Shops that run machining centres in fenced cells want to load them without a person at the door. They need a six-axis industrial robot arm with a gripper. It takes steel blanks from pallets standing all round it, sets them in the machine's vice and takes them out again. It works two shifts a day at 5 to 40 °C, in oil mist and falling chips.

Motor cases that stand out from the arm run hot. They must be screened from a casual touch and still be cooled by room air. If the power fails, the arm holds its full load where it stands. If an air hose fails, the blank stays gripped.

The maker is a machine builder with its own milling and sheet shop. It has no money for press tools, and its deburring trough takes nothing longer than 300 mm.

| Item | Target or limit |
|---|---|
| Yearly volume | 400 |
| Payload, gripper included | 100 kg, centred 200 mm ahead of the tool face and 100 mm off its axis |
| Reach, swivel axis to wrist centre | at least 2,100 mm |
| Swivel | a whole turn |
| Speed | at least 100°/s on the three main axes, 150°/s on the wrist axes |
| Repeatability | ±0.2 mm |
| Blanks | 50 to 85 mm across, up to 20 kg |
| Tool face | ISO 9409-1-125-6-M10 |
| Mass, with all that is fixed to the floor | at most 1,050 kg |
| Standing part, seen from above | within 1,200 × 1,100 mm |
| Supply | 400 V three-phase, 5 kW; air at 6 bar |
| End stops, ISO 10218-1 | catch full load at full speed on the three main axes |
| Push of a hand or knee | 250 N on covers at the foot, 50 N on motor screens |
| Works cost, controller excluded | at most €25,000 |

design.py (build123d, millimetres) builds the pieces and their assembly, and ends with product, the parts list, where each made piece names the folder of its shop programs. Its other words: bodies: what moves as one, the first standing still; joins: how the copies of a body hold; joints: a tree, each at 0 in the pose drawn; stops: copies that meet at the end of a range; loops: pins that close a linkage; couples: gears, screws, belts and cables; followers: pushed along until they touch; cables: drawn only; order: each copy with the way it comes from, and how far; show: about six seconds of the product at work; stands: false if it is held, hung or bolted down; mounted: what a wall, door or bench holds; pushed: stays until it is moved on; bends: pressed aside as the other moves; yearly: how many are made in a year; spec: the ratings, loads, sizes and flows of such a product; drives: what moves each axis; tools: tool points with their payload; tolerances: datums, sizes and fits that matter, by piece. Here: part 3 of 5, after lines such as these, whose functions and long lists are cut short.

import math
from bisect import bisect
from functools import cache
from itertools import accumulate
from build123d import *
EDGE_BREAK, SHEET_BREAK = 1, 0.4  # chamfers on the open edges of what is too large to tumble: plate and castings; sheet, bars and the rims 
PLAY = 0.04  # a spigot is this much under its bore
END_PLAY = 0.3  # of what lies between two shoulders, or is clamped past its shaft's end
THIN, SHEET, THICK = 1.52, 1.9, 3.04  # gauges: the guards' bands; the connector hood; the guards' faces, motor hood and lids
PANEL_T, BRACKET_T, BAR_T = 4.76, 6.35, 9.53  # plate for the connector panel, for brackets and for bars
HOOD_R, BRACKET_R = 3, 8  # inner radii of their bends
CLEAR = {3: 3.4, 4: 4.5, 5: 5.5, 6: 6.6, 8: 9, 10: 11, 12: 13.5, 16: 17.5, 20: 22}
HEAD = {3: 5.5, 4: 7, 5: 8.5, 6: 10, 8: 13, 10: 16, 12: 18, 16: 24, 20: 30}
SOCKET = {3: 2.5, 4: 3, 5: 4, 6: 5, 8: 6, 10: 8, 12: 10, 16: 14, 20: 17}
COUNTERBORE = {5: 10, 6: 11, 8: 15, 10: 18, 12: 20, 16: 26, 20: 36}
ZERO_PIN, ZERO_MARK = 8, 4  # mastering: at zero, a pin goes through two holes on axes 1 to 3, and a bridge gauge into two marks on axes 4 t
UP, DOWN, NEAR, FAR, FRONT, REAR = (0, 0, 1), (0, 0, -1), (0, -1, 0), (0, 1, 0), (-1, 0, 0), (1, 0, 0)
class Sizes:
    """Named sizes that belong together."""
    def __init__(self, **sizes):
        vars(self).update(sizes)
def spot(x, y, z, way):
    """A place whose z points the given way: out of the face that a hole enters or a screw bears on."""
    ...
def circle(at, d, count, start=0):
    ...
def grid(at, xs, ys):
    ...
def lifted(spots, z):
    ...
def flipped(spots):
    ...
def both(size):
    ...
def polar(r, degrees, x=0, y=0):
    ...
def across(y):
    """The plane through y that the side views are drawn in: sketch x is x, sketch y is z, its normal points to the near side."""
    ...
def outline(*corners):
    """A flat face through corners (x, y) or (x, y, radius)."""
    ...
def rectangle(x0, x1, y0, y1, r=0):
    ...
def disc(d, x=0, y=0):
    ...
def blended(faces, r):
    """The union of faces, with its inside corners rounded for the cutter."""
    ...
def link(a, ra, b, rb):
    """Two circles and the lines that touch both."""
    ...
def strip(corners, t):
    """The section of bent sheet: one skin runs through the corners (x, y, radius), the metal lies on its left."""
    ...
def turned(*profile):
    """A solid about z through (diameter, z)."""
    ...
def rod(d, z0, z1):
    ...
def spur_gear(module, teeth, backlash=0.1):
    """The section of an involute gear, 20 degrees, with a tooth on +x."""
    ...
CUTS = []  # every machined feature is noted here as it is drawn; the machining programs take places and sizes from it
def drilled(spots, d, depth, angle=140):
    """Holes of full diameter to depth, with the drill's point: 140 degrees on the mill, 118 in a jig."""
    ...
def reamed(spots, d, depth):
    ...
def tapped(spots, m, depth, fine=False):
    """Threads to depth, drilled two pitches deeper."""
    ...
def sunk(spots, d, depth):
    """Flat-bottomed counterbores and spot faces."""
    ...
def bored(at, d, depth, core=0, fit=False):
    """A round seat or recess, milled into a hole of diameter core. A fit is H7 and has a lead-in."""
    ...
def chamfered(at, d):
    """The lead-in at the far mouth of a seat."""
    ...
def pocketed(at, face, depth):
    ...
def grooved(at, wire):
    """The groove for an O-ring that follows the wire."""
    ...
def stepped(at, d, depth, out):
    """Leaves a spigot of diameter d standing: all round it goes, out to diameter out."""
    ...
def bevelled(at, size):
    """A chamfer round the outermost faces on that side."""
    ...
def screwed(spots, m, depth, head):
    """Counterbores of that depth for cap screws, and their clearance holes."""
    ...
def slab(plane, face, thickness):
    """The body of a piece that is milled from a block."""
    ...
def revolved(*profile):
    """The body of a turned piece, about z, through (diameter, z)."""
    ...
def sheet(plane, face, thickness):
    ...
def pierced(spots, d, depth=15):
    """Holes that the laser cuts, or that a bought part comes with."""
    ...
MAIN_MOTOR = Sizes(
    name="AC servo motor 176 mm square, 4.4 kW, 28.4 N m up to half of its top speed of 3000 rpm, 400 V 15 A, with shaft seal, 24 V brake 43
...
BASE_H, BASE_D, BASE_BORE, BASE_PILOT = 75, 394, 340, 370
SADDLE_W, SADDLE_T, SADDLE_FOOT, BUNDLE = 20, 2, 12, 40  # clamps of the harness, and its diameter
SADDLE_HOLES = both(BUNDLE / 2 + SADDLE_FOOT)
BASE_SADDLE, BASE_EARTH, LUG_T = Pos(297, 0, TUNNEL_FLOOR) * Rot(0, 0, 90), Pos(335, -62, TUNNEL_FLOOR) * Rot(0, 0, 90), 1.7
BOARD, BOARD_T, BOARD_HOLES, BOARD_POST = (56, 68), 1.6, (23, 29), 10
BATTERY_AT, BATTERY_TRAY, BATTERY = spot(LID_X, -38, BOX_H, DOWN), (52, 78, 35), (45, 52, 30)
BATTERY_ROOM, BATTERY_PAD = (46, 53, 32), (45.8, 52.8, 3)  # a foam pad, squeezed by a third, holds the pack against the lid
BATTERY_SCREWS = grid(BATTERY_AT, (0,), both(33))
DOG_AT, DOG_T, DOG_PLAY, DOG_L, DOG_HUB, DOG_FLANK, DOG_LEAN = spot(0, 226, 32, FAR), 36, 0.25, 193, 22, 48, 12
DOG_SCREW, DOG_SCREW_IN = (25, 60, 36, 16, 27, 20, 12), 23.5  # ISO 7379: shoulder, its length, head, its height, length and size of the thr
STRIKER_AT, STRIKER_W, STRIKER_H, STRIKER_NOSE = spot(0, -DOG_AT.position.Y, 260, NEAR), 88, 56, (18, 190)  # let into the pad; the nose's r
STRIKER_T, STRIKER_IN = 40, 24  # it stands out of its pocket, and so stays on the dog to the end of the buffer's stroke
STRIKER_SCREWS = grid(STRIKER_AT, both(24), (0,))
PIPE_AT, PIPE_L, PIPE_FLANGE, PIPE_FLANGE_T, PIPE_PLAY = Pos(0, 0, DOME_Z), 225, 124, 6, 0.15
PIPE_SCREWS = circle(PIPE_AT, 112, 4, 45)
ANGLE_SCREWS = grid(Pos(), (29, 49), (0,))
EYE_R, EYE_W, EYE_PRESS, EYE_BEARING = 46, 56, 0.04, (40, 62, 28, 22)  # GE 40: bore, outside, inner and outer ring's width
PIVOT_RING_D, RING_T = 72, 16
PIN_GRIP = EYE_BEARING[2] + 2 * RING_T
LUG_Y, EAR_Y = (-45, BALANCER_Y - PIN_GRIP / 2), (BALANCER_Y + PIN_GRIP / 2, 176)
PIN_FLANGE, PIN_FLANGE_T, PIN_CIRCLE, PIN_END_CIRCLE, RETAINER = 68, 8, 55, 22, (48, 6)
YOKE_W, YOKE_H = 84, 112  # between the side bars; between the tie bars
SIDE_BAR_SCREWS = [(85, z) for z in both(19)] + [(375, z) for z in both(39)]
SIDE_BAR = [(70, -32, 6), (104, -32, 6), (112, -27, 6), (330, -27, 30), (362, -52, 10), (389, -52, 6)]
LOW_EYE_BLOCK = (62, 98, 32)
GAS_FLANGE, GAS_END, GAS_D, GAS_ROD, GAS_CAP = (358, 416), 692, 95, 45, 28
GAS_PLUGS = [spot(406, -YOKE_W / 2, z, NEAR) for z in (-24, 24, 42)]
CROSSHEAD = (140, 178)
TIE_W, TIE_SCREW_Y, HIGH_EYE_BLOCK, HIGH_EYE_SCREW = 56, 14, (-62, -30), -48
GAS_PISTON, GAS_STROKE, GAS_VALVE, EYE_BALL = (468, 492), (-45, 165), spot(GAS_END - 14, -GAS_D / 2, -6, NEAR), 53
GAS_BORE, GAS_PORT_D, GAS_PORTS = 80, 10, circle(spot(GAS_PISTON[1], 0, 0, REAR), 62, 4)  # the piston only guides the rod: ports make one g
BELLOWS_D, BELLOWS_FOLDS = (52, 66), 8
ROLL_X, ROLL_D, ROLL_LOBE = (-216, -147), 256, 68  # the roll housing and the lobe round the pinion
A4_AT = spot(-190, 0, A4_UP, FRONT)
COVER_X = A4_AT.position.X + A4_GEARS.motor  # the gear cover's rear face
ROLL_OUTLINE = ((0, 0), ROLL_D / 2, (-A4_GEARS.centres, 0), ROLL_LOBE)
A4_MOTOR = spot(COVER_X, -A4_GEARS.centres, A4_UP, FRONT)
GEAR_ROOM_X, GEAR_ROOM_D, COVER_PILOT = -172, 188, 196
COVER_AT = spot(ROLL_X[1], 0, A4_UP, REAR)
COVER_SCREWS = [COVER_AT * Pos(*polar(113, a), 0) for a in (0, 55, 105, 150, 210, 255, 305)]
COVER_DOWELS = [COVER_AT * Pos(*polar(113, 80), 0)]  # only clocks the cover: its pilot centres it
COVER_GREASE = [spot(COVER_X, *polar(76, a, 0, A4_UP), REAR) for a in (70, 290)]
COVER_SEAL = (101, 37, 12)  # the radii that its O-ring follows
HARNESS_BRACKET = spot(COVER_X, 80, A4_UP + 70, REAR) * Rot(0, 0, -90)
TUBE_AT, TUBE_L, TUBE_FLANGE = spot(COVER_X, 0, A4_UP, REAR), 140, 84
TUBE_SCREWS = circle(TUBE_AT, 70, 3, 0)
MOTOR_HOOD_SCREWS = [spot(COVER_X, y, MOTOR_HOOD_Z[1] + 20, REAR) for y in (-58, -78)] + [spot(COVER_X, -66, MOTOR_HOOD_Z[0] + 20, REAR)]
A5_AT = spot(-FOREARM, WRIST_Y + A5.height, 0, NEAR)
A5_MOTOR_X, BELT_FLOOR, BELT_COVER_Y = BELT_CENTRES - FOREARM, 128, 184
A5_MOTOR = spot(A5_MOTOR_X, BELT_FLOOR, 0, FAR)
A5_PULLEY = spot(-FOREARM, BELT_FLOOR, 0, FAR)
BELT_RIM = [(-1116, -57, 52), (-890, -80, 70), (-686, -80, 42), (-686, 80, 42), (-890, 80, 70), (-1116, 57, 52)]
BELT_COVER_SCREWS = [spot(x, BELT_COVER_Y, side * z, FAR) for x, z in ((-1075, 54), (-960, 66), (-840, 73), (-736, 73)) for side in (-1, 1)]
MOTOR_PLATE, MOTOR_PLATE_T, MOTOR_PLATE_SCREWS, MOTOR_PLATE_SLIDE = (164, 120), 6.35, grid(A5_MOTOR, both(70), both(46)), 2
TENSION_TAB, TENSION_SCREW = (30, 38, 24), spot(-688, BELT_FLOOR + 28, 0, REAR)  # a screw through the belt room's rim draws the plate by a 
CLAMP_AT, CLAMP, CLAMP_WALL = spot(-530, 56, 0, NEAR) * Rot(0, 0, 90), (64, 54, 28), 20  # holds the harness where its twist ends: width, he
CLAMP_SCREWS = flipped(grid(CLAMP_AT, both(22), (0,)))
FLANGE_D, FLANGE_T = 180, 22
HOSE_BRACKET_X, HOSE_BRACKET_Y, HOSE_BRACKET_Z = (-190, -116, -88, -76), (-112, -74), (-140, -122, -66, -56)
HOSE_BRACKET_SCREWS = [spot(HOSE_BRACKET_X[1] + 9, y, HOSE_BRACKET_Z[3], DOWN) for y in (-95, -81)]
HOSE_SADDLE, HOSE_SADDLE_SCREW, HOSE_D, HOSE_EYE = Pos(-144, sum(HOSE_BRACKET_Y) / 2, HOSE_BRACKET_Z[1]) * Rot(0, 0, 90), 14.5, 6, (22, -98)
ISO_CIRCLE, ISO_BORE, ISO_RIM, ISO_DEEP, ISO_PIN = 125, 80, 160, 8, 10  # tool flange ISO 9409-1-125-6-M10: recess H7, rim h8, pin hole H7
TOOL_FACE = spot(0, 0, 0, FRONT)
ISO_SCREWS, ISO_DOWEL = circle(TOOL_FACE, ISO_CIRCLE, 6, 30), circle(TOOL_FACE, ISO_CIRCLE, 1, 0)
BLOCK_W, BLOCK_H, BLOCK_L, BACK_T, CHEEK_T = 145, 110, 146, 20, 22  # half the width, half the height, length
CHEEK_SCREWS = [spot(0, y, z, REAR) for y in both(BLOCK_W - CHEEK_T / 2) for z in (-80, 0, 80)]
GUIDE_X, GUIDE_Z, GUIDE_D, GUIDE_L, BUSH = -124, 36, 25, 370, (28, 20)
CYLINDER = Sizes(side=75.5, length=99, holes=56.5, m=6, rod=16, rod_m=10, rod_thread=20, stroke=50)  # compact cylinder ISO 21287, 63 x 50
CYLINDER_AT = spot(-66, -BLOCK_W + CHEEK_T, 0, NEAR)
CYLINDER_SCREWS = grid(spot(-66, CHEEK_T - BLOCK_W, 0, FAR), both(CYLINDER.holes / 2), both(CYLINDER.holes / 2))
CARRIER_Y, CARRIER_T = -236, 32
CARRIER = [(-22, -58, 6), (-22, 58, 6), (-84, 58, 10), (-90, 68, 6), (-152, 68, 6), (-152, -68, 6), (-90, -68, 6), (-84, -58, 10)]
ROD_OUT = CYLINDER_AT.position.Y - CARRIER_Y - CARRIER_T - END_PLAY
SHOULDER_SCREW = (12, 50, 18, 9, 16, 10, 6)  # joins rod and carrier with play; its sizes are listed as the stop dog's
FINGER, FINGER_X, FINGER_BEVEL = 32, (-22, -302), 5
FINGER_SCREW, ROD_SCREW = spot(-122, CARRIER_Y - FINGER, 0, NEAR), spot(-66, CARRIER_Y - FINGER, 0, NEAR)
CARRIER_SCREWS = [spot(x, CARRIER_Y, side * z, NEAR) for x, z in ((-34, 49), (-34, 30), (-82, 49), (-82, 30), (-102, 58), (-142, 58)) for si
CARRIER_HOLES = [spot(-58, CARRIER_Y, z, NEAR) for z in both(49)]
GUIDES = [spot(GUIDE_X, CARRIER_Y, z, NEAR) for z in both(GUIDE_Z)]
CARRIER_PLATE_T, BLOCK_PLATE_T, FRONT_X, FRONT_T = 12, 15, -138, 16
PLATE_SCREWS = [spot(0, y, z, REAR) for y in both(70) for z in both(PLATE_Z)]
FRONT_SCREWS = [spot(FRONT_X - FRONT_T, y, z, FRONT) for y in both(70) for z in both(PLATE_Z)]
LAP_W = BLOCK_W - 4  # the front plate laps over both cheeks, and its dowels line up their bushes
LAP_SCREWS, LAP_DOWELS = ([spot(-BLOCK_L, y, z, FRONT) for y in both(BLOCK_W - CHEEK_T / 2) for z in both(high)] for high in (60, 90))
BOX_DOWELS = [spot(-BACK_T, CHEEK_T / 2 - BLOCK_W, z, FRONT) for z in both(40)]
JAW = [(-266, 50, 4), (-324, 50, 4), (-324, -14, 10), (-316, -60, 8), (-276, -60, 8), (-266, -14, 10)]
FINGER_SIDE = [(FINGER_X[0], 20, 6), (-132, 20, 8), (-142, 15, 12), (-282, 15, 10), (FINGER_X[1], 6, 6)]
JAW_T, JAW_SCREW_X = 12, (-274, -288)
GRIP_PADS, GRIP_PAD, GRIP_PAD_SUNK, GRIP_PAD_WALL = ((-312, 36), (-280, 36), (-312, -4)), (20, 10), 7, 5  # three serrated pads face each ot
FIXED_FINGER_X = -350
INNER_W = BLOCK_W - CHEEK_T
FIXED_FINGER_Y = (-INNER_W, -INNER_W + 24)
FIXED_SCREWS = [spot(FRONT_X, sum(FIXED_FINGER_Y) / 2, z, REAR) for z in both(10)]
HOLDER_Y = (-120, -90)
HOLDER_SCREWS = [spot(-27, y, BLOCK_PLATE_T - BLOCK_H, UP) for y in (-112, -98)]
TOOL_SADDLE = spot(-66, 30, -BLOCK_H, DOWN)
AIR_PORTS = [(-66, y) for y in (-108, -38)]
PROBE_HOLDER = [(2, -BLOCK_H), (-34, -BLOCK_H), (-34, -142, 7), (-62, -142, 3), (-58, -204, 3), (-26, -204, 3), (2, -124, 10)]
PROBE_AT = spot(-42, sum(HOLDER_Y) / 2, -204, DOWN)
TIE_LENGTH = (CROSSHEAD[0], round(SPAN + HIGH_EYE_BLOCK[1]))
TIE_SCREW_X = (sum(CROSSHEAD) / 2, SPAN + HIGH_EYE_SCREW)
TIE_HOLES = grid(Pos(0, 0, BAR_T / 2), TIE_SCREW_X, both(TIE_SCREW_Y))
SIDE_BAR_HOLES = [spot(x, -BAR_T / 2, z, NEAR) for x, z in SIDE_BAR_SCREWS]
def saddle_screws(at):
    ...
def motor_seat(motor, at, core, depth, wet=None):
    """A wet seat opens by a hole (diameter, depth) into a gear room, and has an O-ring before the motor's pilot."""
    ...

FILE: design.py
def make_motor_plate():  # slides to tension the belt
    (length, width), (tab, high, relief), top = MOTOR_PLATE, TENSION_TAB, Pos(0, 0, MOTOR_PLATE_T)
    end = length / 2
    with BuildPart() as plate:
        sheet(Plane.XY, (rectangle(*both(end), *both(width / 2), 12) - rectangle(end - relief, length, *both(tab / 2 + 7))).faces()[0], MOTOR_PLATE_T)
        sheet(across(tab / 2), strip([(end - relief, 0), (end, 0, BRACKET_R + MOTOR_PLATE_T), (end, high)], MOTOR_PLATE_T), tab)
        tapped([spot(end, 0, TENSION_SCREW.position.Y - BELT_FLOOR, REAR)], 6, MOTOR_PLATE_T + 2)
        with BuildSketch():
            with Locations([A5_MOTOR.inverse() * s for s in MOTOR_PLATE_SCREWS]):
                SlotCenterToCenter(2 * MOTOR_PLATE_SLIDE, CLEAR[6])
        extrude(amount=MOTOR_PLATE_T, mode=Mode.SUBTRACT)
        pierced([top], WRIST_MOTOR.pilot + 0.3)
        tapped(circle(top, WRIST_MOTOR.circle, 4, 45), WRIST_MOTOR.m, MOTOR_PLATE_T + 2)
    return plate.part


def make_belt_cover():
    with BuildPart() as cover:
        sheet(across(BELT_COVER_Y + THICK), outline(*BELT_RIM), THICK)
        pierced(lifted(BELT_COVER_SCREWS, THICK), CLEAR[5])
        bevelled(spot(0, BELT_COVER_Y + THICK, 0, FAR), SHEET_BREAK)
    return cover.part


def side_bar_blank():
    with BuildPart() as bar:
        sheet(across(BAR_T / 2), outline(*SIDE_BAR, *[(x, -z, r) for x, z, r in SIDE_BAR[::-1]]), BAR_T)
        pierced(SIDE_BAR_HOLES, CLEAR[10])
    return bar.part


@cache
def make_side_bar():
    blank = side_bar_blank()
    with BuildPart() as bar:
        add(blank)
        for y, side in zip(both(BAR_T / 2), (NEAR, FAR)):
            bevelled(spot(0, y, 0, side), SHEET_BREAK)
    return bar.part


def tie_bar_blank():
    with BuildPart() as bar:
        sheet(Plane.XY.offset(-BAR_T / 2), rectangle(*TIE_LENGTH, *both(TIE_W / 2), 3), BAR_T)
        pierced(TIE_HOLES, CLEAR[10])
    return bar.part


def make_tie_bar():
    blank = tie_bar_blank()
    with BuildPart() as bar:
        add(blank)
        for z, side in zip(both(BAR_T / 2), (DOWN, UP)):
            bevelled(spot(0, 0, z, side), SHEET_BREAK)
    return bar.part


def make_backup_board():
    with BuildPart() as board:
        sheet(Plane.XY, rectangle(*both(BOARD[0] / 2), *both(BOARD[1] / 2)), BOARD_T)
        pierced(grid(Pos(0, 0, BOARD_T), both(BOARD_HOLES[0]), both(BOARD_HOLES[1])), 3.2)
    return board.part


# ================================================================ turned pieces
def keyway_to(d, key, deep):
    """From the axis to the floor of a hub's keyway, DIN 6885."""
    return d / 2 + key[1] - deep + KEY_GAP


def toothed(module, teeth, z0, z1):
    CUTS.append(Sizes(spots=[Location()], kind="hob", module=module, teeth=teeth, span=(z0, z1)))
    add(Solid.extrude(Pos(0, 0, z0) * (disc(module * (teeth + 4)) - spur_gear(module, teeth, GEAR_BACKLASH)).faces()[0], (0, 0, z1 - z0)), mode=Mode.SUBTRACT)


def keyed(d, key, deep, z0, z1):
    CUTS.append(Sizes(spots=[Location()], kind="keyway", width=key[0], to=keyway_to(d, key, deep), span=(z0, z1)))
    add(Solid.extrude(Pos(0, 0, z0) * rectangle(0, keyway_to(d, key, deep), *both(key[0] / 2)), (0, 0, z1 - z0)), mode=Mode.SUBTRACT)


def centre_gear(stage):  # z = 0 lies on the shoulder of the reducer's sleeve
    bore, seat, tip = stage.sleeve, stage.bearing[0], stage.module * (stage.wheel + 2)
    shoulder, top = stage.bearing_at - stage.seat, stage.top - stage.seat
    with BuildPart() as gear:
        revolved((bore + 1.6, 0), (tip, 0), (tip, stage.wide), (seat + 8, stage.wide), (seat + 8, shoulder), (seat, shoulder), (seat, top - 0.8), (seat - 1.6, top), (bore + 1.6, top), (bore, top - 0.8), (bore, 0.8))
        toothed(stage.module, stage.wheel, 0, stage.wide)
        keyed(bore, stage.key, stage.key_deep, 0, top)
    return gear.part


def pinion(stage, motor):  # z as on the motor
    bore, tip, end = motor.shaft, stage.module * (stage.pinion + 2), motor.shaft_end + END_PLAY
    teeth = end - stage.pinion_wide
    with BuildPart() as gear:
        revolved((bore + 1.2, COLLAR_H), (stage.pinion_hub - 1.6, COLLAR_H), (stage.pinion_hub, COLLAR_H + 0.8), (stage.pinion_hub, teeth), (tip, teeth), (tip, end), (bore + 1.2, end), (bore, end - 0.6), (bore, COLLAR_H + 0.6))
        toothed(stage.module, stage.pinion, teeth, end)
        keyed(bore, motor.key, motor.key_deep, COLLAR_H, end)
    return gear.part


def make_swivel_centre_gear():
    return centre_gear(A1_GEARS)


def make_roll_centre_gear():
    return centre_gear(A4_GEARS)


def make_swivel_pinion():
    return pinion(A1_GEARS, MAIN_MOTOR)


def make_roll_pinion():
    return pinion(A4_GEARS, WRIST_MOTOR)


def pipe_grooves(length):
    return -5.5, 8 - length


def guide_pipe(d, length, flange, screws):  # leads the harness through a hollow reducer
    skin, bore, floor = d - PIPE_PLAY, d - 11, d - 5
    groove = lambda z: [(skin, z + 2), (floor, z + 2), (floor, z - 2), (skin, z - 2)]
    upper, lower = pipe_grooves(length)
    with BuildPart() as pipe:
        revolved((bore + 6, PIPE_FLANGE_T), (flange - 1.6, PIPE_FLANGE_T), (flange, PIPE_FLANGE_T - 0.8), (flange, 0), (skin, 0), *groove(upper), *groove(lower), (skin, 1 - length), (skin - 2, -length),
                 (bore + 4, -length), (bore, 2 - length), (bore, PIPE_FLANGE_T - 3))
        drilled(lifted(screws, PIPE_FLANGE_T), CLEAR[5], PIPE_FLANGE_T + 1)
    return pipe.part


def make_swivel_guide_pipe():
    return guide_pipe(A1_GEARS.pipe, PIPE_L, PIPE_FLANGE, [PIPE_AT.inverse() * s for s in PIPE_SCREWS])


def make_roll_guide_pipe():
    return guide_pipe(A4_GEARS.pipe, TUBE_L, TUBE_FLANGE, [TUBE_AT.inverse() * s for s in TUBE_SCREWS])


def make_tool_flange():  # ISO 9409-1-125-6-M10; z = 0 is the tool face
    back, rim = SPIGOT_H + 1 - FLANGE_T, ISO_RIM - PLAY
    with BuildPart() as flange:
        revolved((0, -ISO_DEEP), (ISO_BORE, -ISO_DEEP), (ISO_BORE, -0.8), (ISO_BORE + 1.6, 0), (rim - 1.6, 0), (rim, -0.8), (rim, -ISO_DEEP), (FLANGE_D - 2, -ISO_DEEP), (FLANGE_D, -ISO_DEEP - 1), (FLANGE_D, 1 - FLANGE_T),
                 (FLANGE_D - 2, -FLANGE_T), (A6.spigot + 1.6, -FLANGE_T), (A6.spigot, 0.8 - FLANGE_T), (A6.spigot, back), (0, back))
        screwed(carrier_screws(A6, Pos(), 0), A6.screws[2], FLANGE_T, A6.sink)
        tapped([TOOL_FACE.inverse() * s for s in ISO_SCREWS], 10, FLANGE_T + 3)
        reamed([TOOL_FACE.inverse() * s for s in ISO_DOWEL], ISO_PIN, DOWEL_HOLE)
        reamed(circle(Pos(), A6.dowel[2], 1, A6.dowel[3]), A6.dowel[0], FLANGE_T + 1)
        reamed([spot(-FLANGE_D / 2, 0, (-FLANGE_T - ISO_DEEP) / 2, FRONT)], ZERO_MARK, 6)
    return flange.part


def make_centring_ring():  # between tool flange and gripper
    d = ISO_BORE - PLAY
    with BuildPart() as ring:
        revolved((66, -ISO_DEEP), (d - 1.6, -ISO_DEEP), (d, 0.8 - ISO_DEEP), (d, 6), (d - 1.6, 6.8), (66, 6.8))
    return ring.part


def pivot_pin(length):
    d, end = EYE_BEARING[0] - 0.02, END_PLAY - length
    with BuildPart() as pin:
        revolved((0, PIN_FLANGE_T), (PIN_FLANGE - 2, PIN_FLANGE_T), (PIN_FLANGE, PIN_FLANGE_T - 1), (PIN_FLANGE, 0), (d, 0), (d, end + 1), (d - 2, end), (0, end))
        drilled(circle(Pos(0, 0, PIN_FLANGE_T), PIN_CIRCLE, 8), CLEAR[6], PIN_FLANGE_T + 1)
        tapped(circle(spot(0, 0, end, DOWN), PIN_END_CIRCLE, 4, 45), 6, 16)
    return pin.part


def make_lower_pivot_pin():
    return pivot_pin(LUG_Y[1] - LUG_Y[0] + PIN_GRIP)


def make_upper_pivot_pin():
    return pivot_pin(EAR_Y[1] - EAR_Y[0] + PIN_GRIP)


def make_pin_retainer():
    d, t = RETAINER
    with BuildPart() as retainer:
        revolved((0, 0), (d, 0), (d, t - 0.8), (d - 1.6, t), (0, t))
        drilled(circle(Pos(0, 0, t), PIN_END_CIRCLE, 4, 45), CLEAR[6], t + 1)
    return retainer.part


def make_pivot_ring():  # closes the eye beside the spherical bearing
    bore, half = EYE_BEARING[0] + 0.2, RING_T / 2
    with BuildPart() as ring:
        revolved((bore + 1.6, -half), (PIVOT_RING_D - 1.6, -half), (PIVOT_RING_D, 0.8 - half), (PIVOT_RING_D, half - 0.8), (PIVOT_RING_D - 1.6, half), (bore + 1.6, half), (bore, half - 0.8), (bore, 0.8 - half))
    return ring.part


# ================================================================ milled pieces
def cover_seal_line():
    """Round the centre gear and round the pinion, with a blend in each waist."""
    (large, small, blend), far = COVER_SEAL, A4_GEARS.centres
    x = ((small + blend) ** 2 - (large + blend) ** 2 - far**2) / (2 * far)
    pinion, edges, ends = Vector(-far, 0), [], []
    for y in both(math.sqrt((large + blend) ** 2 - x**2)):
        centre = Vector(x, y)
        ways = (-centre).normalized(), (pinion - centre).normalized()
        ends.append([centre + w * blend for w in ways])
        edges.append(Edge.make_three_point_arc(ends[-1][0], centre + (ways[0] + ways[1]).normalized() * blend, ends[-1][1]))
    return Wire([Edge.make_three_point_arc(ends[0][0], (large, 0), ends[1][0]), edges[1], Edge.make_three_point_arc(ends[1][1], (-far - small, 0), ends[0][1]), edges[0]])


def make_gear_cover():
    thickness, (_, seat, wide) = COVER_X - ROLL_X[1], A4_GEARS.bearing
    front, rear = COVER_AT * Rot(180, 0, 0), TUBE_AT
    pilot = front * Pos(0, 0, SPIGOT_H)
    depth = A4_AT.position.X + A4_GEARS.top + END_PLAY - ROLL_X[1]
    with BuildPart() as cover:
        slab(Plane(COVER_AT).offset(-SPIGOT_H), link(*ROLL_OUTLINE), thickness + SPIGOT_H)
        stepped(pilot, COVER_PILOT - 0.03, SPIGOT_H, 2 * (A4_GEARS.centres + ROLL_LOBE) + 2)
        bevelled(pilot, 0.8)
        bevelled(rear, EDGE_BREAK)
        bored(pilot, GEAR_ROOM_D - 4, SPIGOT_H)  # clears the centre gear
        bored(pilot * Pos(-A4_GEARS.centres, 0, 0), 60, SPIGOT_H)  # and the pinion
        bored(front, seat, depth, fit=True)
        bored(front * Pos(0, 0, -depth), seat - 11, 1)
        drilled(flipped(COVER_DOWELS), 8.2, DOWEL_HOLE)
        bored(front * Pos(0, 0, -depth - 1), A4_GEARS.pipe, thickness - depth - 0.6, fit=True)
        chamfered(rear, A4_GEARS.pipe)
        grooved(front, cover_seal_line())
        motor_seat(WRIST_MOTOR, A4_MOTOR, 0, 15, wet=(56, thickness - PILOT_H - GROOVE + 1))
        screwed(lifted(COVER_SCREWS, thickness), 8, thickness, 9)
        tapped(TUBE_SCREWS, 5, 7)  # blind: the grease lies behind
        tapped(MOTOR_HOOD_SCREWS + [HARNESS_BRACKET * s for s in ANGLE_SCREWS], 6, 12)
        tapped(COVER_GREASE, 10, thickness + 2, fine=True)
    return cover.part


def make_stop_dog():  # upright along y; each flank lies flat on its buffer when the dog leans that way
    lean = math.radians(DOG_LEAN)
    flank = [(DOG_HUB, -DOG_HUB, 20), *[((DOG_FLANK - y * math.sin(lean)) / math.cos(lean), y, r) for y, r in ((60, 40), (DOG_L, 5))]]
    with BuildPart() as dog:
        slab(Plane.XY, outline(*flank, *[(-x, y, r) for x, y, r in flank[::-1]]), DOG_T)
        reamed([Pos(0, 0, DOG_T)], DOG_SCREW[0], DOG_T + 1)
    return dog.part


def make_stop_striker():
    (x, z), (r, low) = (STRIKER_W / 2, STRIKER_H / 2), STRIKER_NOSE
    half = [(r, low - STRIKER_AT.position.Z, r - 1), (r, -z, 10.5), (x, -z, 2), (x, z, 2)]
    with BuildPart() as striker:
        slab(Plane(STRIKER_AT), outline(*half, *[(-u, v, r) for u, v, r in half[::-1]]), STRIKER_T)
        screwed(lifted(STRIKER_SCREWS, STRIKER_T), 12, STRIKER_T, 13)
    return striker.part


def eye_seat():
    """The seat of a spherical bearing, with room for a ring on each side."""
    bore, wide = EYE_BEARING[1], EYE_BEARING[3]
    for side, way in ((-1, NEAR), (1, FAR)):
        bored(spot(0, side * EYE_W / 2, 0, way), PIVOT_RING_D + 2, (EYE_W - wide) / 2 - 1)
    bored(spot(0, -wide / 2 - 1, 0, NEAR), bore - EYE_PRESS, wide + 3, fit=True)


def make_lower_eye():
    start, end, half = LOW_EYE_BLOCK
    with BuildPart() as eye:
        slab(across(YOKE_W / 2), blended([disc(2 * EYE_R), rectangle(0, end, *both(half), 3)], 12), YOKE_W)
        for side, way in ((-1, NEAR), (1, FAR)):
            pocketed(spot(0, side * YOKE_W / 2, 0, way), rectangle(-60, start, -60, 60, 10.5), (YOKE_W - EYE_W) / 2)
            tapped([spot(x, side * YOKE_W / 2, z, way) for x, z in SIDE_BAR_SCREWS[:2]], 10, 23)
        eye_seat()
    return eye.part


def tie_screws(x):
    return [spot(x, y, side * YOKE_H / 2, way) for side, way in ((1, UP), (-1, DOWN)) for y in both(TIE_SCREW_Y)]


def make_upper_eye():
    (start, end), half = HIGH_EYE_BLOCK, YOKE_H / 2
    tangent = math.degrees(math.atan2(half, end) - math.acos(EYE_R / math.hypot(half, end)))
    shank = outline((start, -half, 2), (end, -half, 15), polar(EYE_R, -tangent), polar(EYE_R, tangent), (end, half, 15), (start, half, 2))
    crown = Face(Wire([Edge.make_three_point_arc(polar(EYE_R, -tangent), (EYE_R, 0), polar(EYE_R, tangent)), Edge.make_line(polar(EYE_R, tangent), polar(EYE_R, -tangent))]))
    with BuildPart() as eye:
        slab(across(EYE_W / 2), shank.fuse(crown).clean().faces()[0], EYE_W)
        eye_seat()
        tapped(tie_screws(HIGH_EYE_SCREW), 10, 23)
    return eye.part


def make_crosshead():
    low, high = CROSSHEAD
    with BuildPart() as head:
        slab(Plane.YZ.offset(low), rectangle(*both(YOKE_W / 2 - 4), *both(YOKE_H / 2), 3), high - low)
        bored(spot(high, 0, 0, REAR), GAS_ROD + 0.2, 3)
        screwed([spot(low, 0, 0, FRONT)], 12, high - low, 13)
        tapped(tie_screws(TIE_SCREW_X[0]), 10, 23)
    return head.part


def make_gripper_back_plate():
    with BuildPart() as plate:
        slab(Plane.YZ.offset(-BACK_T), rectangle(*both(BLOCK_W), *both(BLOCK_H), 1), BACK_T)
        bored(spot(0, 0, 0, REAR), ISO_BORE, 7, fit=True)
        reamed(flipped(ISO_DOWEL), ISO_PIN, DOWEL_HOLE)
        screwed(CHEEK_SCREWS, 8, BACK_T, 9)
        screwed(PLATE_SCREWS, 6, BACK_T, 7)
        screwed(lifted(ISO_SCREWS, BACK_T), 10, BACK_T, 11)
        reamed(BOX_DOWELS, 8, DOWEL_HOLE)
    return plate.part


def cheek(y):
    """The side of the gripper's block whose outer face lies at y."""
    slab(across(max(y, y - math.copysign(CHEEK_T, y))), rectangle(-BLOCK_L, -BACK_T, *both(BLOCK_H), 1), CHEEK_T)
    for z in both(GUIDE_Z):
        bored(spot(GUIDE_X, y, z, FAR if y > 0 else NEAR), BUSH[0], CHEEK_T + 1, fit=True)
    tapped([s for s in lifted(CHEEK_SCREWS, -BACK_T) if s.position.Y * y > 0], 8, 22)
    tapped([s for s in LAP_SCREWS if s.position.Y * y > 0], 6, 14)
    reamed([s for s in LAP_DOWELS if s.position.Y * y > 0], 6, DOWEL_L - 7)


def make_gripper_near_cheek():
    with BuildPart() as side:
        cheek(-BLOCK_W)
        tapped(CYLINDER_SCREWS, CYLINDER.m, 14)
        reamed(flipped(BOX_DOWELS), 8, DOWEL_HOLE)
        drilled([CYLINDER_AT * Pos(0, 0, CHEEK_T)], CYLINDER.rod + 2, CHEEK_T + 1)
    return side.part


def make_gripper_far_cheek():
    with BuildPart() as side:
        cheek(BLOCK_W)
    return side.part


def make_gripper_deck():  # top and bottom of the block; z = 0 is its middle
    with BuildPart() as deck:
        slab(Plane.XY.offset(-BLOCK_PLATE_T / 2), rectangle(FRONT_X, -BACK_T, *both(INNER_W - 0.3), 1), BLOCK_PLATE_T)
        drilled([spot(s.position.X, s.position.Y, BLOCK_PLATE_T / 2, UP) for s in HOLDER_SCREWS], CLEAR[6], BLOCK_PLATE_T + 1)
        drilled([spot(x, y, BLOCK_PLATE_T / 2, UP) for x, y in AIR_PORTS], 20, BLOCK_PLATE_T + 1)
        tapped(hose_saddle_screws(Pos(TOOL_SADDLE.position.X, TOOL_SADDLE.position.Y, BLOCK_PLATE_T / 2)), 4, BLOCK_PLATE_T + 2)
        tapped([spot(x, s.position.Y, 0, way) for x, way in ((-BACK_T, REAR), (FRONT_X, FRONT)) for s in PLATE_SCREWS[::2]], 6, 17)
    return deck.part


def make_gripper_front_plate():
    lap = FRONT_T - BLOCK_L - FRONT_X
    with BuildPart() as plate:
        slab(Plane.YZ.offset(FRONT_X - FRONT_T), rectangle(*both(LAP_W), *both(BLOCK_H), 1), FRONT_T)
        for side in (-1, 1):
            pocketed(spot(FRONT_X, side * (INNER_W + 10.7), 0, REAR), rectangle(-11, 11, *both(BLOCK_H + 12), 10.5), FRONT_T - lap)
        drilled(flipped(lifted(FRONT_SCREWS, -FRONT_T)), CLEAR[6], FRONT_T + 1)
        drilled(flipped(LAP_SCREWS), CLEAR[6], lap + 1)
        reamed(flipped(LAP_DOWELS), 6, lap + 1)
        drilled(FIXED_SCREWS, CLEAR[10], FRONT_T + 1)
    return plate.part


def make_carrier_plate():
    with BuildPart() as plate:
        slab(across(CARRIER_Y + CARRIER_PLATE_T), outline(*CARRIER), CARRIER_PLATE_T)
        drilled(CARRIER_SCREWS, CLEAR[6], CARRIER_PLATE_T + 1)
        tapped(CARRIER_HOLES, 8, CARRIER_PLATE_T + 3)
        drilled(GUIDES, CLEAR[10], CARRIER_PLATE_T + 1)
        drilled(lifted([FINGER_SCREW, ROD_SCREW], -FINGER), CLEAR[12], CARRIER_PLATE_T + 1)
    return plate.part


def make_carrier_block():
    thickness, down = CARRIER_T - CARRIER_PLATE_T, -CARRIER_PLATE_T
    with BuildPart() as block:
        slab(across(CARRIER_Y + CARRIER_T), outline(*CARRIER), thickness)
        tapped(lifted(CARRIER_SCREWS, down), 6, 15)
        reamed(lifted(GUIDES, down), GUIDE_D, thickness + 1)
        drilled([ROD_SCREW * Pos(0, 0, down - FINGER)], CLEAR[12], thickness + 1)
        tapped([FINGER_SCREW * Pos(0, 0, down - FINGER)], 12, thickness + 4)
    return block.part


def jaw_screws(y, way):
    return [spot(x, y, 0, way) for x in JAW_SCREW_X]


def make_moving_finger():
    with BuildPart() as finger:
        slab(across(CARRIER_Y), outline(*FINGER_SIDE, *[(x, -z, r) for x, z, r in FINGER_SIDE[::-1]]), FINGER)
        bevelled(FINGER_SCREW, FINGER_BEVEL)
        screwed([FINGER_SCREW], 12, FINGER, 17)
        screwed([ROD_SCREW], 12, FINGER, FINGER + CARRIER_T + END_PLAY - SHOULDER_SCREW[1])
        tapped(jaw_screws(CARRIER_Y, FAR), 6, 14)
    return finger.part


def pad_places(y, way):
    return [spot(x, y, z, way) for x, z in GRIP_PADS]


def make_fixed_finger():
    root, (near, far) = FRONT_X - FRONT_T, FIXED_FINGER_Y
    with BuildPart() as finger:
        slab(across(far), outline((root, -20, 1), (root, 60, 1), (-200, 60, 3), (-210, 50, 12), (FIXED_FINGER_X, 50, 4), (FIXED_FINGER_X, -20, 4)), far - near)
        tapped(lifted(FIXED_SCREWS, -FRONT_T), 10, 22)
        sunk(pad_places(near, NEAR), GRIP_PAD[0], GRIP_PAD_SUNK)
        screwed(pad_places(far, FAR), 5, far - near - GRIP_PAD_SUNK, far - near - GRIP_PAD_SUNK - GRIP_PAD_WALL)
    return finger.part


def make_jaw():
    with BuildPart() as jaw:
        slab(across(JAW_T), outline(*JAW), JAW_T)
        screwed(jaw_screws(JAW_T, FAR), 6, JAW_T, GRIP_PAD_SUNK)
        sunk(pad_places(JAW_T, FAR), GRIP_PAD[0], GRIP_PAD_SUNK)
        drilled(pad_places(GRIP_PAD_WALL, FAR), CLEAR[5], GRIP_PAD_WALL + 1)
    return jaw.part

def make_probe_holder():
    with BuildPart() as holder:
        slab(across(HOLDER_Y[1]), outline(*PROBE_HOLDER), HOLDER_Y[1] - HOLDER_Y[0])
        tapped(lifted(HOLDER_SCREWS, -BLOCK_PLATE_T), 6, 17)
        tapped([PROBE_AT], 6, 12)
    return holder.part


def hose_saddle_screws(at):
    return grid(at, both(HOSE_SADDLE_SCREW), (0,))


def make_hose_bracket():
    (tip, toe, leg, rear), (near, far), (low, bar, foot, top) = HOSE_BRACKET_X, HOSE_BRACKET_Y, HOSE_BRACKET_Z
    with BuildPart() as bracket:
        slab(across(far), outline((rear, top, 2), (toe, top, 1), (toe, foot, 1), (leg, foot, 10.5), (leg, bar, 10.5), (tip, bar, 4), (tip, low, 4), (rear, low, 4)), far - near)
        drilled([spot(rear, HOSE_SADDLE.position.Y, HOSE_EYE[1], REAR)], HOSE_EYE[0], rear - leg + 1, 118)  # the lines pass through
        drilled(lifted(HOSE_BRACKET_SCREWS, top - low), COUNTERBORE[6], bar - low + 1, 118)  # for the screws and their driver
        drilled(lifted(HOSE_BRACKET_SCREWS, top - foot), CLEAR[6], top - foot + 1, 118)
        tapped(hose_saddle_screws(HOSE_SADDLE), 4, 10)
    return bracket.part


# ================================================================ bought parts, by their outer and mounting sizes
def hexagon(across_flats):
    return outline(*[polar(across_flats / 3**0.5, 60 * k) for k in range(6)])


def prism(face, z0, z1):
    return Solid.extrude(Pos(0, 0, z0) * face, (0, 0, z1 - z0))


def sleeve(outside, bore, z0, z1):
    return turned((bore, z0), (outside, z0), (outside, z1), (bore, z1))


@cache
def make_cap_screw(m, length):  # ISO 4762
    with BuildPart() as screw:
        add(turned((0, -length), (m - 1.2, -length), (m, 0.6 - length), (m, 0), (HEAD[m], 0), (HEAD[m], 0.9 * m), (0.88 * HEAD[m], m), (0, m)))
        add(prism(hexagon(SOCKET[m]), 0.45 * m, m), mode=Mode.SUBTRACT)
    return screw.part


@cache
def make_anchor():  # M16; what lies in the floor is left off
    with BuildPart() as anchor:
        add(turned((0, -ANCHOR_L), (14.8, -ANCHOR_L), (16, 0.6 - ANCHOR_L), (16, 0), (0, 0)))
        add(prism(hexagon(24), 0, 14) & turned((0, 0), (24, 0), (28, 1.5), (28, 12.5), (24, 14), (0, 14)))
    return anchor.part


@cache
def make_washer(outside, bore, thickness):
    with BuildPart() as washer:
        add(sleeve(outside, bore, 0, thickness))
    return washer.part


def make_locating_pin(d, diamond=False):  # a diamond head bears along y only, so that it clocks what a pilot or a round pin centres
    shank, head, half = d + PIN_PRESS, d - PIN_PLAY, DOWEL_L / 2
    with BuildPart() as pin:
        add(turned((0, half), (head, half), (head, DOWEL_L - 2), (head - 1, DOWEL_L), (0, DOWEL_L)))
        if diamond:
            add(prism(outline((0.35 * d, 0), (0, 0.75 * d), (-0.35 * d, 0), (0, -0.75 * d)), half, DOWEL_L), mode=Mode.INTERSECT)
        add(turned((0, 0), (d - 1, 0), (shank, 1), (shank, half), (0, half)))
    return pin.part


@cache
def make_dowel(d):  # ISO 2338
    with BuildPart() as dowel:
        add(turned((0, 0), (0.8 * d, 0), (d, 0.1 * d), (d, DOWEL_L - 0.1 * d), (0.8 * d, DOWEL_L), (0, DOWEL_L)))
    return dowel.part


@cache
def make_o_ring(bore, cord):
    with BuildPart() as ring:
        Torus((bore + cord) / 2, cord / 2)
    return ring.part


def make_cover_seal():  # an O-ring, as it lies in its groove
    line = cover_seal_line()
    with BuildPart() as ring:
        sweep(Plane(line @ 0, z_dir=line % 0) * disc(CORD), line)
    return ring.part


@cache
def make_key(width, height, length):  # DIN 6885 A
    with BuildPart() as key:
        with BuildSketch():
            SlotOverall(length, width)
        extrude(amount=height)
    return key.part


def key_place(d, deep, z):
    """Where a key lies in a shaft, on its +x side."""
    return Plane((d / 2 - deep, 0, z), x_dir=UP, z_dir=REAR).location


def shaft_key(motor):
    return key_place(motor.shaft, motor.key_deep, (COLLAR_H + motor.shaft_end) / 2)


def shaft_end(motor, at=Pos()):
    """A keyed shaft end with a tapped centre hole."""
    shaft = rod(motor.shaft - 0.01, COLLAR_H, motor.shaft_end) - shaft_key(motor) * make_key(*motor.key) - rod(motor.end_m, motor.shaft_end - END_THREAD, motor.shaft_end)
    return at * shaft


def hub_bore(motor, z0, z1):
    return rod(motor.shaft, z0, z1) + prism(rectangle(0, keyway_to(motor.shaft, motor.key, motor.key_deep), *both(motor.key[0] / 2)), z0, z1)


def rotor_span(motor):
    return -motor.flange - 12 - motor.rotor[1], -motor.flange - 12


def plug_at(motor, part):
    """The mouth of the power plug on the brake, or of the signal plug on the encoder."""
    middle = -((motor.frame if part is motor.brake else motor.brake[1]) + part[1]) / 2
    if motor is MAIN_MOTOR:  # angled, so that the cables run along the frame
        return spot(motor.side / 2 + 10, 0 if part is motor.brake else -26, middle + 20, UP)
    return spot(part[0] / 2 + motor.plug, 0, middle, REAR)


@cache
def make_motor_stator(motor):
    half, (low, high) = motor.side / 2, rotor_span(motor)
    with BuildPart() as stator:
        add(prism(rectangle(*both(half), *both(half)), -motor.flange, 0) & rod(motor.corner, -motor.flange, 0))
        add(prism(outline(*[(*polar(half / math.cos(math.pi / 8), 22.5 + 45 * k), 6) for k in range(8)]), -motor.frame, -motor.flange))
        add(rod(motor.pilot - PLAY, 0, PILOT_H))
        add([rod(motor.rotor[0] + 1, low - 0.1, high + 0.1), rod(motor.shaft + 5.06, -motor.frame, PILOT_H)], mode=Mode.SUBTRACT)
        pierced(circle(Pos(), motor.circle, 4, 45), CLEAR[motor.m], motor.flange)
    return stator.part


@cache
def make_motor_rotor(motor):
    with BuildPart() as rotor:
        add([rod(motor.shaft + 5, -motor.brake[1] - 10, COLLAR_H), rod(motor.rotor[0], *rotor_span(motor)), shaft_end(motor)])
    return rotor.part


@cache
def motor_end(motor, part, start, bore):
    """A round housing behind the frame, with its keyed plug."""
    with BuildPart() as housing:
        add(turned((0, -part[1]), (part[0] - 6, -part[1]), (part[0], 3 - part[1]), (part[0], -start), (0, -start)))
        add(plug_at(motor, part) * (prism(rectangle(-62, 12, -12, 12, 5), -32, -8) + rod(20, -10, 0) if motor is MAIN_MOTOR else rod(motor.plug + 2, -motor.plug - 6, 0)))
        add(rod(motor.shaft + 6, -start - bore, -start), mode=Mode.SUBTRACT)
    return housing.part


def make_motor_brake(motor):
    return motor_end(motor, motor.brake, motor.frame, motor.brake[1] - motor.frame)


def make_motor_encoder(motor):
    return motor_end(motor, motor.encoder, motor.brake[1], 11)


def waisted(unit, play):
    first, _, low = A4_BEARING if unit is A4 else (unit.carrier, 0, unit.height / 4)
    low, high = low + play / 2, 3 * unit.height / 4 - play / 2
    return [(first + play, unit.case[0] if play else 0), (first + play, low), (unit.waist + play, low), (unit.waist + play, high), (unit.carrier + play, high)]


def dowel_holes(unit, spots):
    add([s * rod(unit.dowel[0] + 0.02, 0, DOWEL_HOLE) for s in spots], mode=Mode.SUBTRACT)


def end_cover_screws(z):
    return circle(Pos(0, 0, A2.case[1] + z), *END_COVER_SCREWS)


def input_end(unit):
    return 0.7 * unit.height


def lead_in(d, z):
    """Eases an O-ring into a bore."""
    return turned((0, z), (d + 2, z), (d, z + 3), (0, z + 3))


def make_reducer_case(unit):
    (start, end), (flange, front, back), body, m = unit.case, unit.flange, unit.body, unit.case_screws[2]
    if unit is A1:
        skin = [(BASE_PILOT - PLAY, end), (BASE_PILOT - PLAY, back), (body + 14, back), (body + 14, front), (body, front), (body, start)]
    elif unit in (A5, A6):
        rest = body - (10 if unit is A5 else 1)
        skin = [(body, end), (body, back), (flange, back), (flange, front), (body - PLAY, front), (body - PLAY, front - REGISTER_H), (rest, front - REGISTER_H), (rest, start)]
    else:
        rest = A4_BEARING[1] if unit is A4 else body - 8
        skin = [(body - 12, end), (body - 12, back + REGISTER_H), (body - PLAY, back + REGISTER_H), (body - PLAY, back), (flange, back), (flange, front), (rest, front), (rest, start)]
    with BuildPart() as case:
        add(turned(*waisted(unit, 0.1), (unit.carrier + 0.1, end), *skin))
        if unit is A1:
            add([s * prism(link((-10, 0), 21, (0, 0), (flange - unit.case_screws[0]) / 2), front, back) for s in case_screws(unit, Pos(), 0) + circle(Pos(), unit.case_screws[0], 1, unit.dowel[1])])
            pierced(flipped(case_screws(unit, Pos(), front)), COUNTERBORE[m], m + 1)
        pierced(case_screws(unit, Pos(), back), m if unit is A4 else CLEAR[m], back - front)
        dowel_holes(unit, case_dowel(unit, Pos()))
        if unit is A4:  # its end is closed round the guide pipe
            cover, bore = unit.height + 1, A4_GEARS.pipe
            add([sleeve(body - 12, unit.carrier + 0.1, end, cover), sleeve(body - 12, bore, cover, cover + END_COVER), sleeve(unit.bore - 2, bore, input_end(unit) + 1, cover)])
            add(lead_in(bore, input_end(unit) + 1), mode=Mode.SUBTRACT)
        if unit is A2:  # the seat of the end cover and its O-ring
            add(rod(unit.carrier + 2 * GROOVE_W, end - GROOVE, end), mode=Mode.SUBTRACT)
            pierced(end_cover_screws(0), 5, 10)
        if unit in (A1, A2, A3):
            pierced([grease_port(unit)], 10, 10)
            pierced(lifted([grease_port(unit)], 1), 16, 1)
        if unit is A6:  # the flange for the motor
            add(turned((unit.carrier + 0.1, 0), (body - 1, 0), (body - 1, -A6_ADAPTER), (WRIST_MOTOR.pilot, -A6_ADAPTER), (WRIST_MOTOR.pilot, PILOT_H + GROOVE - A6_ADAPTER), (36, PILOT_H + GROOVE - A6_ADAPTER), (36, -1), (unit.carrier + 0.1, -1)))
            pierced(motor_screws(WRIST_MOTOR, Pos(0, 0, -A6_ADAPTER)), WRIST_MOTOR.m, 16)
    return case.part


def make_reducer_cover():
    end, (_, seat, wide), boss = A2.case[1], PILOT.bearing, A2.bore - 2
    top, pilot = end + END_COVER, end - GROOVE - 3
    with BuildPart() as cover:
        add(turned((10, top), (A2.body - 12, top), (A2.body - 12, end), (A2.carrier + 0.06, end), (A2.carrier + 0.06, pilot), (boss, pilot), (boss, PILOT.z), (seat - 0.02, PILOT.z), (seat - 0.02, PILOT.z + wide), (seat - 6, PILOT.z + wide), (seat - 6, top - 10), (10, top - 10)))
        pierced(end_cover_screws(END_COVER), CLEAR[5], END_COVER)
    return cover.part


def input_collar(unit):
    return unit.height / 3, unit.height / 2


def make_reducer_carrier(unit):
    height, m, (low, high) = unit.height, unit.screws[2], input_collar(unit)
    with BuildPart() as carrier:
        add(turned((0, 0), *waisted(unit, 0), (unit.carrier, height), (0, height)))
        if unit in (A5, A6):
            add(turned((0, height), (unit.spigot - PLAY, height), (unit.spigot - PLAY, height + SPIGOT_H - 0.8), (unit.spigot - 1.6, height + SPIGOT_H), (0, height + SPIGOT_H)))
            pierced(carrier_screws(unit, Pos(), height), m, OUTPUT_THREAD + 2)
        else:  # it stands on the link that carries the motor
            add(turned((0, -SPIGOT_H), (unit.spigot - 1.6, -SPIGOT_H), (unit.spigot - PLAY, 0.8 - SPIGOT_H), (unit.spigot - PLAY, 0), (0, 0)))
            if unit is A1:
                add(rod(A1_TOP, 0, unit.case[0] - 1))
            add(sleeve(unit.oring + 2 * GROOVE_W, unit.oring, 0, GROOVE), mode=Mode.SUBTRACT)
        if unit in (A1, A2, A3):
            pierced(carrier_screws(unit, Pos(), height), CLEAR[m], height)
            pierced(carrier_screws(unit, Pos(), height), COUNTERBORE[m], unit.sink)
        if unit is A4:  # screwed from the gear room, inside its O-ring
            pierced(flipped(carrier_screws(unit, Pos(), 0)), m, A4_THREAD)
        dowel_holes(unit, carrier_dowel(unit, Pos()))
        add(rod(unit.bore, -SPIGOT_H, height if unit in (A2, A4) else height - (A1_LAND if unit is A1 else 12)), mode=Mode.SUBTRACT)
        if unit in (A1, A4, A5):  # these have their input in bearings of their own
            add(rod(unit.bore + 8.06, low - 0.1, high + 0.1), mode=Mode.SUBTRACT)
        if unit is A3:
            pierced([Pos(0, 0, height)], 10)
        if unit is A1:
            add([rod(A1_GEARS.pipe, 0, height), lead_in(A1_GEARS.pipe, height - A1_LAND)], mode=Mode.SUBTRACT)
            pierced([spot(0, A1_GEARS.centres, 0, DOWN)], 24, 9)
            pierced(flipped(carrier_screws(unit, Pos(), 0)), BOLT_RING[0] + 2 * BOLT_RING[1] + 1, BOLT_RING[2])  # the bolts' O-rings lie here while the turret is lowered
    return carrier.part


def sleeve_key(stage):
    return key_place(stage.sleeve, stage.key_deep, -(stage.seat + stage.top) / 2)


def make_input_sleeve(unit, stage):
    """The input gear of a hollow reducer, whose teeth aren't drawn"""
    with BuildPart() as gear:
        add([sleeve(stage.sleeve - 0.01, stage.sleeve_bore, 1 - stage.top, -stage.seat), sleeve(unit.bore - 2, stage.sleeve_bore, -stage.seat, input_end(unit))])
        add(sleeve(unit.bore + 8, stage.sleeve_bore, *input_collar(unit)))
        add(sleeve_key(stage) * make_key(*stage.key), mode=Mode.SUBTRACT)
    return gear.part


def make_input_gear(motor, d, end, journal=0):
    """An input gear that sits on the motor's shaft and ends at z = end; its teeth aren't drawn"""
    shoulder = end - PILOT.bearing[2] - 2
    tip = [(d, shoulder), (journal - 0.01, shoulder), (journal - 0.01, end - 1), (journal - 2, end)] if journal else [(d, end - 2), (d - 4, end)]
    with BuildPart() as gear:
        add(turned((CLEAR[motor.end_m], COLLAR_H), (d, COLLAR_H), *tip, (CLEAR[motor.end_m], end)))
        add(hub_bore(motor, COLLAR_H, motor.shaft_end + END_PLAY), mode=Mode.SUBTRACT)
    return gear.part


def make_input_shaft():
    """Axis 5: its end is the motor's, and lies as that does."""
    at = A5_AT.inverse() * A5_PULLEY
    with BuildPart() as shaft:
        add([rod(A5.bore - 1, at.position.Z - COLLAR_H, input_end(A5)), rod(A5.bore + 8, *input_collar(A5)), shaft_end(WRIST_MOTOR, at)])
    return shaft.part


def ball_ring(stage, inner):
    (bore, outside, wide), ball = stage.bearing, stage.balls[0]
    middle = (bore + outside) / 2
    with BuildPart() as ring:
        add(sleeve(middle - 0.6 * ball, bore, 0, wide) if inner else sleeve(outside, middle + 0.6 * ball, 0, wide))
        with Locations((0, 0, wide / 2)):
            Torus(middle / 2, 0.505 * ball, mode=Mode.SUBTRACT)
    return ring.part


def make_bearing_inner(stage):
    return ball_ring(stage, True)


def make_bearing_outer(stage):
    return ball_ring(stage, False)


def make_bearing_balls(stage):
    (bore, outside, wide), (ball, count) = stage.bearing, stage.balls
    middle = (bore + outside) / 2
    with BuildPart() as balls:
        add(sleeve(middle + 0.35 * ball, middle - 0.35 * ball, wide / 2 - 0.2 * ball, wide / 2 + 0.6 * ball))
        with Locations((0, 0, wide / 2)), PolarLocations(middle / 2, count):
            Sphere(ball / 2)
    return balls.part


@cache
def make_shaft_seal():
    bore, outside, wide = INPUT_SEAL
    with BuildPart() as seal:
        add(turned((bore + 3.5, 0), (outside, 0), (outside, wide), (outside - 5, wide), (outside - 6, 2.2), (bore + 5, 2.2), (bore + 5, wide - 0.4), (bore + 3.6, wide - 0.4), (bore, 5.8)))
    return seal.part


@cache
def make_grease_plug():  # DIN 908
    with BuildPart() as plug:
        add(turned((0, -8), (8.6, -8), (10, -7.3), (10, -1.5), (8.4, -1.5), (8.4, 0), (14, 0), (14, 2.5), (13, 3), (0, 3)))
        add(prism(hexagon(5), -2, 3), mode=Mode.SUBTRACT)
    return plug.part


@cache
def make_buffer(size):
    d, length, m = size.d, size.length, size.m
    with BuildPart() as buffer:
        add(turned((0, -BUFFER_STUD), (m, -BUFFER_STUD), (m, 0), (d - 6, 0), (d, 0.3 * length), (d, 0.7 * length), (d - 6, length), (0, length)))
    return buffer.part


@cache
def make_pulley(flanged):  # z as on the motor. The motor's has no flanges, so that the belt slides on over it
    rim, top = COLLAR_H + PULLEY_HUB, WRIST_MOTOR.shaft_end + END_PLAY
    with BuildPart() as pulley:
        add(turned((0, COLLAR_H), (36, COLLAR_H), (36, rim), (PULLEY_D, rim), (PULLEY_D, top), (0, top)))
        add([s * rod(3.2, rim, top) for s in circle(Pos(), PULLEY_D - 1.1, PULLEY_TEETH)], mode=Mode.SUBTRACT)
        if flanged:
            add([rod(PULLEY_D + 7, z, z + PULLEY_FLANGE) for z in (rim, top - PULLEY_FLANGE)])
        add(hub_bore(WRIST_MOTOR, COLLAR_H, top), mode=Mode.SUBTRACT)
    return pulley.part


def make_belt():  # its teeth aren't drawn
    with BuildPart() as belt:
        with BuildSketch(Plane.XY.offset(COLLAR_H + PULLEY_HUB + PULLEY_FLANGE + 1)), Locations((BELT_CENTRES / 2, 0)):
            SlotCenterToCenter(BELT_CENTRES, PULLEY_D + 3.5)
            SlotCenterToCenter(BELT_CENTRES, PULLEY_D, mode=Mode.SUBTRACT)
        extrude(amount=BELT_W)
    return belt.part


@cache
def make_spherical_bearing(inner):
    bore, outside, inner_wide, outer_wide = EYE_BEARING
    with BuildPart() as ring:
        if inner:
            add(Solid.make_sphere(EYE_BALL / 2) & sleeve(outside, bore, *both(inner_wide / 2)))
        else:
            add(rod(outside, *both(outer_wide / 2)) - Solid.make_sphere(EYE_BALL / 2 + 0.03))
    return ring.part


def gas_flange_screws():
    return [spot(x, side * YOKE_W / 2, z, way) for side, way in ((-1, NEAR), (1, FAR)) for x, z in SIDE_BAR_SCREWS[2:]]


def make_gas_cylinder():
    along = spot(0, 0, 0, REAR)
    with BuildPart() as cylinder:
        sheet(Plane.YZ.offset(GAS_FLANGE[0]), rectangle(*both(YOKE_W / 2), *both(YOKE_H / 2 - 3), 5), GAS_FLANGE[1] - GAS_FLANGE[0])
        add(along * turned((0, GAS_FLANGE[1]), (GAS_D, GAS_FLANGE[1]), (GAS_D, GAS_END - 3), (GAS_D - 6, GAS_END), (0, GAS_END)))
        add([along * rod(GAS_ROD + 0.06, GAS_FLANGE[0], GAS_END - 30), along * rod(GAS_BORE, GAS_PISTON[0] + GAS_STROKE[0], GAS_PISTON[1] + GAS_STROKE[1])], mode=Mode.SUBTRACT)
        pierced(gas_flange_screws(), 10, 23)
        pierced([GAS_VALVE], 8, 8)
        pierced(GAS_PLUGS, 4, 8)
        add(along * sleeve(GAS_D, GAS_D - 2, GAS_END - GAS_CAP - 1.5, GAS_END - GAS_CAP), mode=Mode.SUBTRACT)  # the seam of its end cap
    return cylinder.part


def make_gas_rod():
    with BuildPart() as piston:
        add(spot(0, 0, 0, REAR) * turned((12, CROSSHEAD[1] - 3), (GAS_ROD, CROSSHEAD[1] - 3), (GAS_ROD, GAS_PISTON[0]), *[(GAS_BORE - 0.1, x) for x in GAS_PISTON], (0, GAS_PISTON[1]), (0, CROSSHEAD[1] + 24), (12, CROSSHEAD[1] + 24)))
        pierced(GAS_PORTS, GAS_PORT_D, GAS_PISTON[1] - GAS_PISTON[0])
    return piston.part


def make_gas_valve():
    with BuildPart() as valve:
        add(turned((0, -8), (8, -8), (8, 2), (16, 2), (16, 12), (0, 12)))
        add(spot(0, 0, 7.5, FRONT) * rod(9, 0, 24))
    return valve.part


def make_bellows():
    steps = 2 * BELLOWS_FOLDS
    folds = [(BELLOWS_D[k % 2], CROSSHEAD[1] + 6 + (GAS_FLANGE[0] - CROSSHEAD[1] - 12) * k / steps) for k in range(steps + 1)]
    with BuildPart() as bellows:
        add(spot(0, 0, 0, REAR) * turned((0.97 * GAS_ROD, CROSSHEAD[1]), (BELLOWS_D[0], CROSSHEAD[1]), *folds, (BELLOWS_D[0], GAS_FLANGE[0]), (BELLOWS_D[0] - 3, GAS_FLANGE[0]), *[(d - 3, z) for d, z in folds[:0:-1]], (0.97 * GAS_ROD, folds[0][1])))
    return bellows.part


def make_air_cylinder():
    half = CYLINDER.side / 2
    with BuildPart() as cylinder:
        add(prism(rectangle(*both(half), *both(half), 8), -CYLINDER.length, 0))
        add([spot(0, -half, CYLINDER_AT.position.Y - y, NEAR) * rod(14, 0, 18) for x, y in AIR_PORTS])  # push-in fittings
        add(prism(rectangle(-9, 9, -half - 12, -half), 4 - CYLINDER.length, -4))  # check valves: they keep the grip if a hose fails
        add([rod(CYLINDER.rod + 0.06, -30, 0), rod(63, -35 - CYLINDER.stroke, -20)], mode=Mode.SUBTRACT)
        holes = grid(spot(0, 0, -CYLINDER.length, DOWN), both(CYLINDER.holes / 2), both(CYLINDER.holes / 2))
        pierced(holes, CLEAR[CYLINDER.m], CYLINDER.length)
    return cylinder.part


def make_air_piston():
    with BuildPart() as piston:
        add(turned((0, -35), (62.9, -35), (62.9, -20), (CYLINDER.rod, -20), (CYLINDER.rod, ROD_OUT), (CYLINDER.rod_m, ROD_OUT), (CYLINDER.rod_m, ROD_OUT - CYLINDER.rod_thread), (0, ROD_OUT - CYLINDER.rod_thread)))
    return piston.part


def make_shoulder_screw(d, length, head, high, thread, m, socket):  # z = 0 is the end of its shoulder
    with BuildPart() as screw:
        add(turned((0, -thread), (m, -thread), (m, 0), (d - PLAY, 0), (d - PLAY, length), (head, length), (head, length + high), (0, length + high)))
        add(prism(hexagon(socket), length + high - 5, length + high), mode=Mode.SUBTRACT)
    return screw.part


@cache
def make_grip_pad():
    d, high = GRIP_PAD
    with BuildPart() as pad:
        add(turned((5, 0), (d - PLAY, 0), (d - PLAY, high), (0, high), (0, 6), (5, 6)))
        for turn in (0, 90):
            add([Rot(0, 0, turn) * Solid.extrude(across(d) * outline((x - 1.4, high + 0.2), (x, high - 1.2), (x + 1.4, high + 0.2)), (0, -2 * d, 0)) for x in range(-9, 10, 3)], mode=Mode.SUBTRACT)
    return pad.part


@cache
def make_guide_shaft():
    d = GUIDE_D - 0.03
    with BuildPart() as shaft:
        add(turned((10, 0), (d - 2, 0), (d, -1), (d, 1 - GUIDE_L), (d - 2, -GUIDE_L), (0, -GUIDE_L), (0, -22), (10, -22)))
    return shaft.part


@cache
def make_bush():
    with BuildPart() as bush:
        add(turned((GUIDE_D, 0), (BUSH[0] - 0.7, 0), (BUSH[0], 1), (BUSH[0], BUSH[1] - 1), (BUSH[0] - 0.7, BUSH[1]), (GUIDE_D, BUSH[1])))
    return bush.part


def make_probe():
    with BuildPart() as probe:
        add(turned((0, -10), (6, -10), (6, 0), (10, 0), (10, 8), (4, 10), (4, 26), (7, 28), (7, 32), (4, 34), (0, 34)))
    return probe.part


@cache
def make_standoff():
    with BuildPart() as standoff:
        add(prism(hexagon(5.5), 0, BOARD_POST) - rod(3, 0, BOARD_POST))
    return standoff.part


def battery_block(sizes, r):
    return prism(rectangle(*both(sizes[0] / 2), *both(sizes[1] / 2), r), 0, sizes[2])


def make_battery():  # six cells in shrink film
    with BuildPart() as pack:
        add(battery_block(BATTERY, 4))
    return pack.part


def make_battery_pad():
    with BuildPart() as pad:
        add(battery_block(BATTERY_PAD, 3))
    return pad.part


def make_battery_tray():
    with BuildPart() as tray:
        add(battery_block(BATTERY_TRAY, 4))
        add(battery_block(BATTERY_ROOM, 3), mode=Mode.SUBTRACT)
        pierced(flipped([BATTERY_AT.inverse() * s for s in BATTERY_SCREWS]), 4, 11)
        pierced([spot(0, -BATTERY_TRAY[1] / 2, 24, NEAR)], 7, 14)  # for the leads
    return tray.part


@cache
def make_harness_saddle():  # the harness runs along y
    d, foot, r = BUNDLE, SADDLE_HOLES[1] + 8, BUNDLE / 2 + SADDLE_T
    with BuildPart() as saddle:
        add(prism(rectangle(*both(foot), *both(SADDLE_W / 2), 4), 0, SADDLE_T))
        sheet(across(SADDLE_W / 2), disc(2 * r, 0, d / 2).fuse(rectangle(*both(r), 0, d / 2)).clean().faces()[0] & rectangle(*both(r), 0, 2 * r), SADDLE_W)
        add(Solid.extrude(across(SADDLE_W) * link((0, d / 2), d / 2, (0, -d), d / 2), (0, -2 * SADDLE_W, 0)), mode=Mode.SUBTRACT)
        pierced(saddle_screws(Pos(0, 0, SADDLE_T)), CLEAR[6])
    return saddle.part


def make_harness_clamp():  # the harness runs along y; its two shells and their rubber insert are drawn as one
    wide, high, eye = CLAMP
    with BuildPart() as clamp:
        sheet(across(SADDLE_W / 2), rectangle(*both(wide / 2), 0, high, 5), SADDLE_W)
        pierced([spot(0, SADDLE_W / 2, eye, FAR)], BUNDLE, SADDLE_W)
        pierced([CLAMP_AT.inverse() * s for s in CLAMP_SCREWS], 6, 11)
    return clamp.part


@cache
def make_hose_saddle():  # three lines run along y, side by side
    half, foot = 1.5 * HOSE_D, HOSE_SADDLE_SCREW + 4.5
    with BuildPart() as saddle:
        sheet(across(6), strip([(-foot, 0), (-half, 0, 1.5), (-half, HOSE_D, 3), (half, HOSE_D, 3), (half, 0, 1.5), (foot, 0)], 1), 12)
        pierced(hose_saddle_screws(Pos(0, 0, 1)), CLEAR[4])
    return saddle.part


@cache
def make_earth_lug():  # the wire leaves along +x
    with BuildPart() as lug:
        add([prism(link((0, 0), 5, (10, 0), 2.8), 0, LUG_T), spot(0, 0, 2.75, REAR) * rod(5.5, 10, 18)])
        add([rod(6.4, 0, LUG_T), spot(0, 0, 2.75, REAR) * rod(3.8, 13, 18)], mode=Mode.SUBTRACT)
    return lug.part
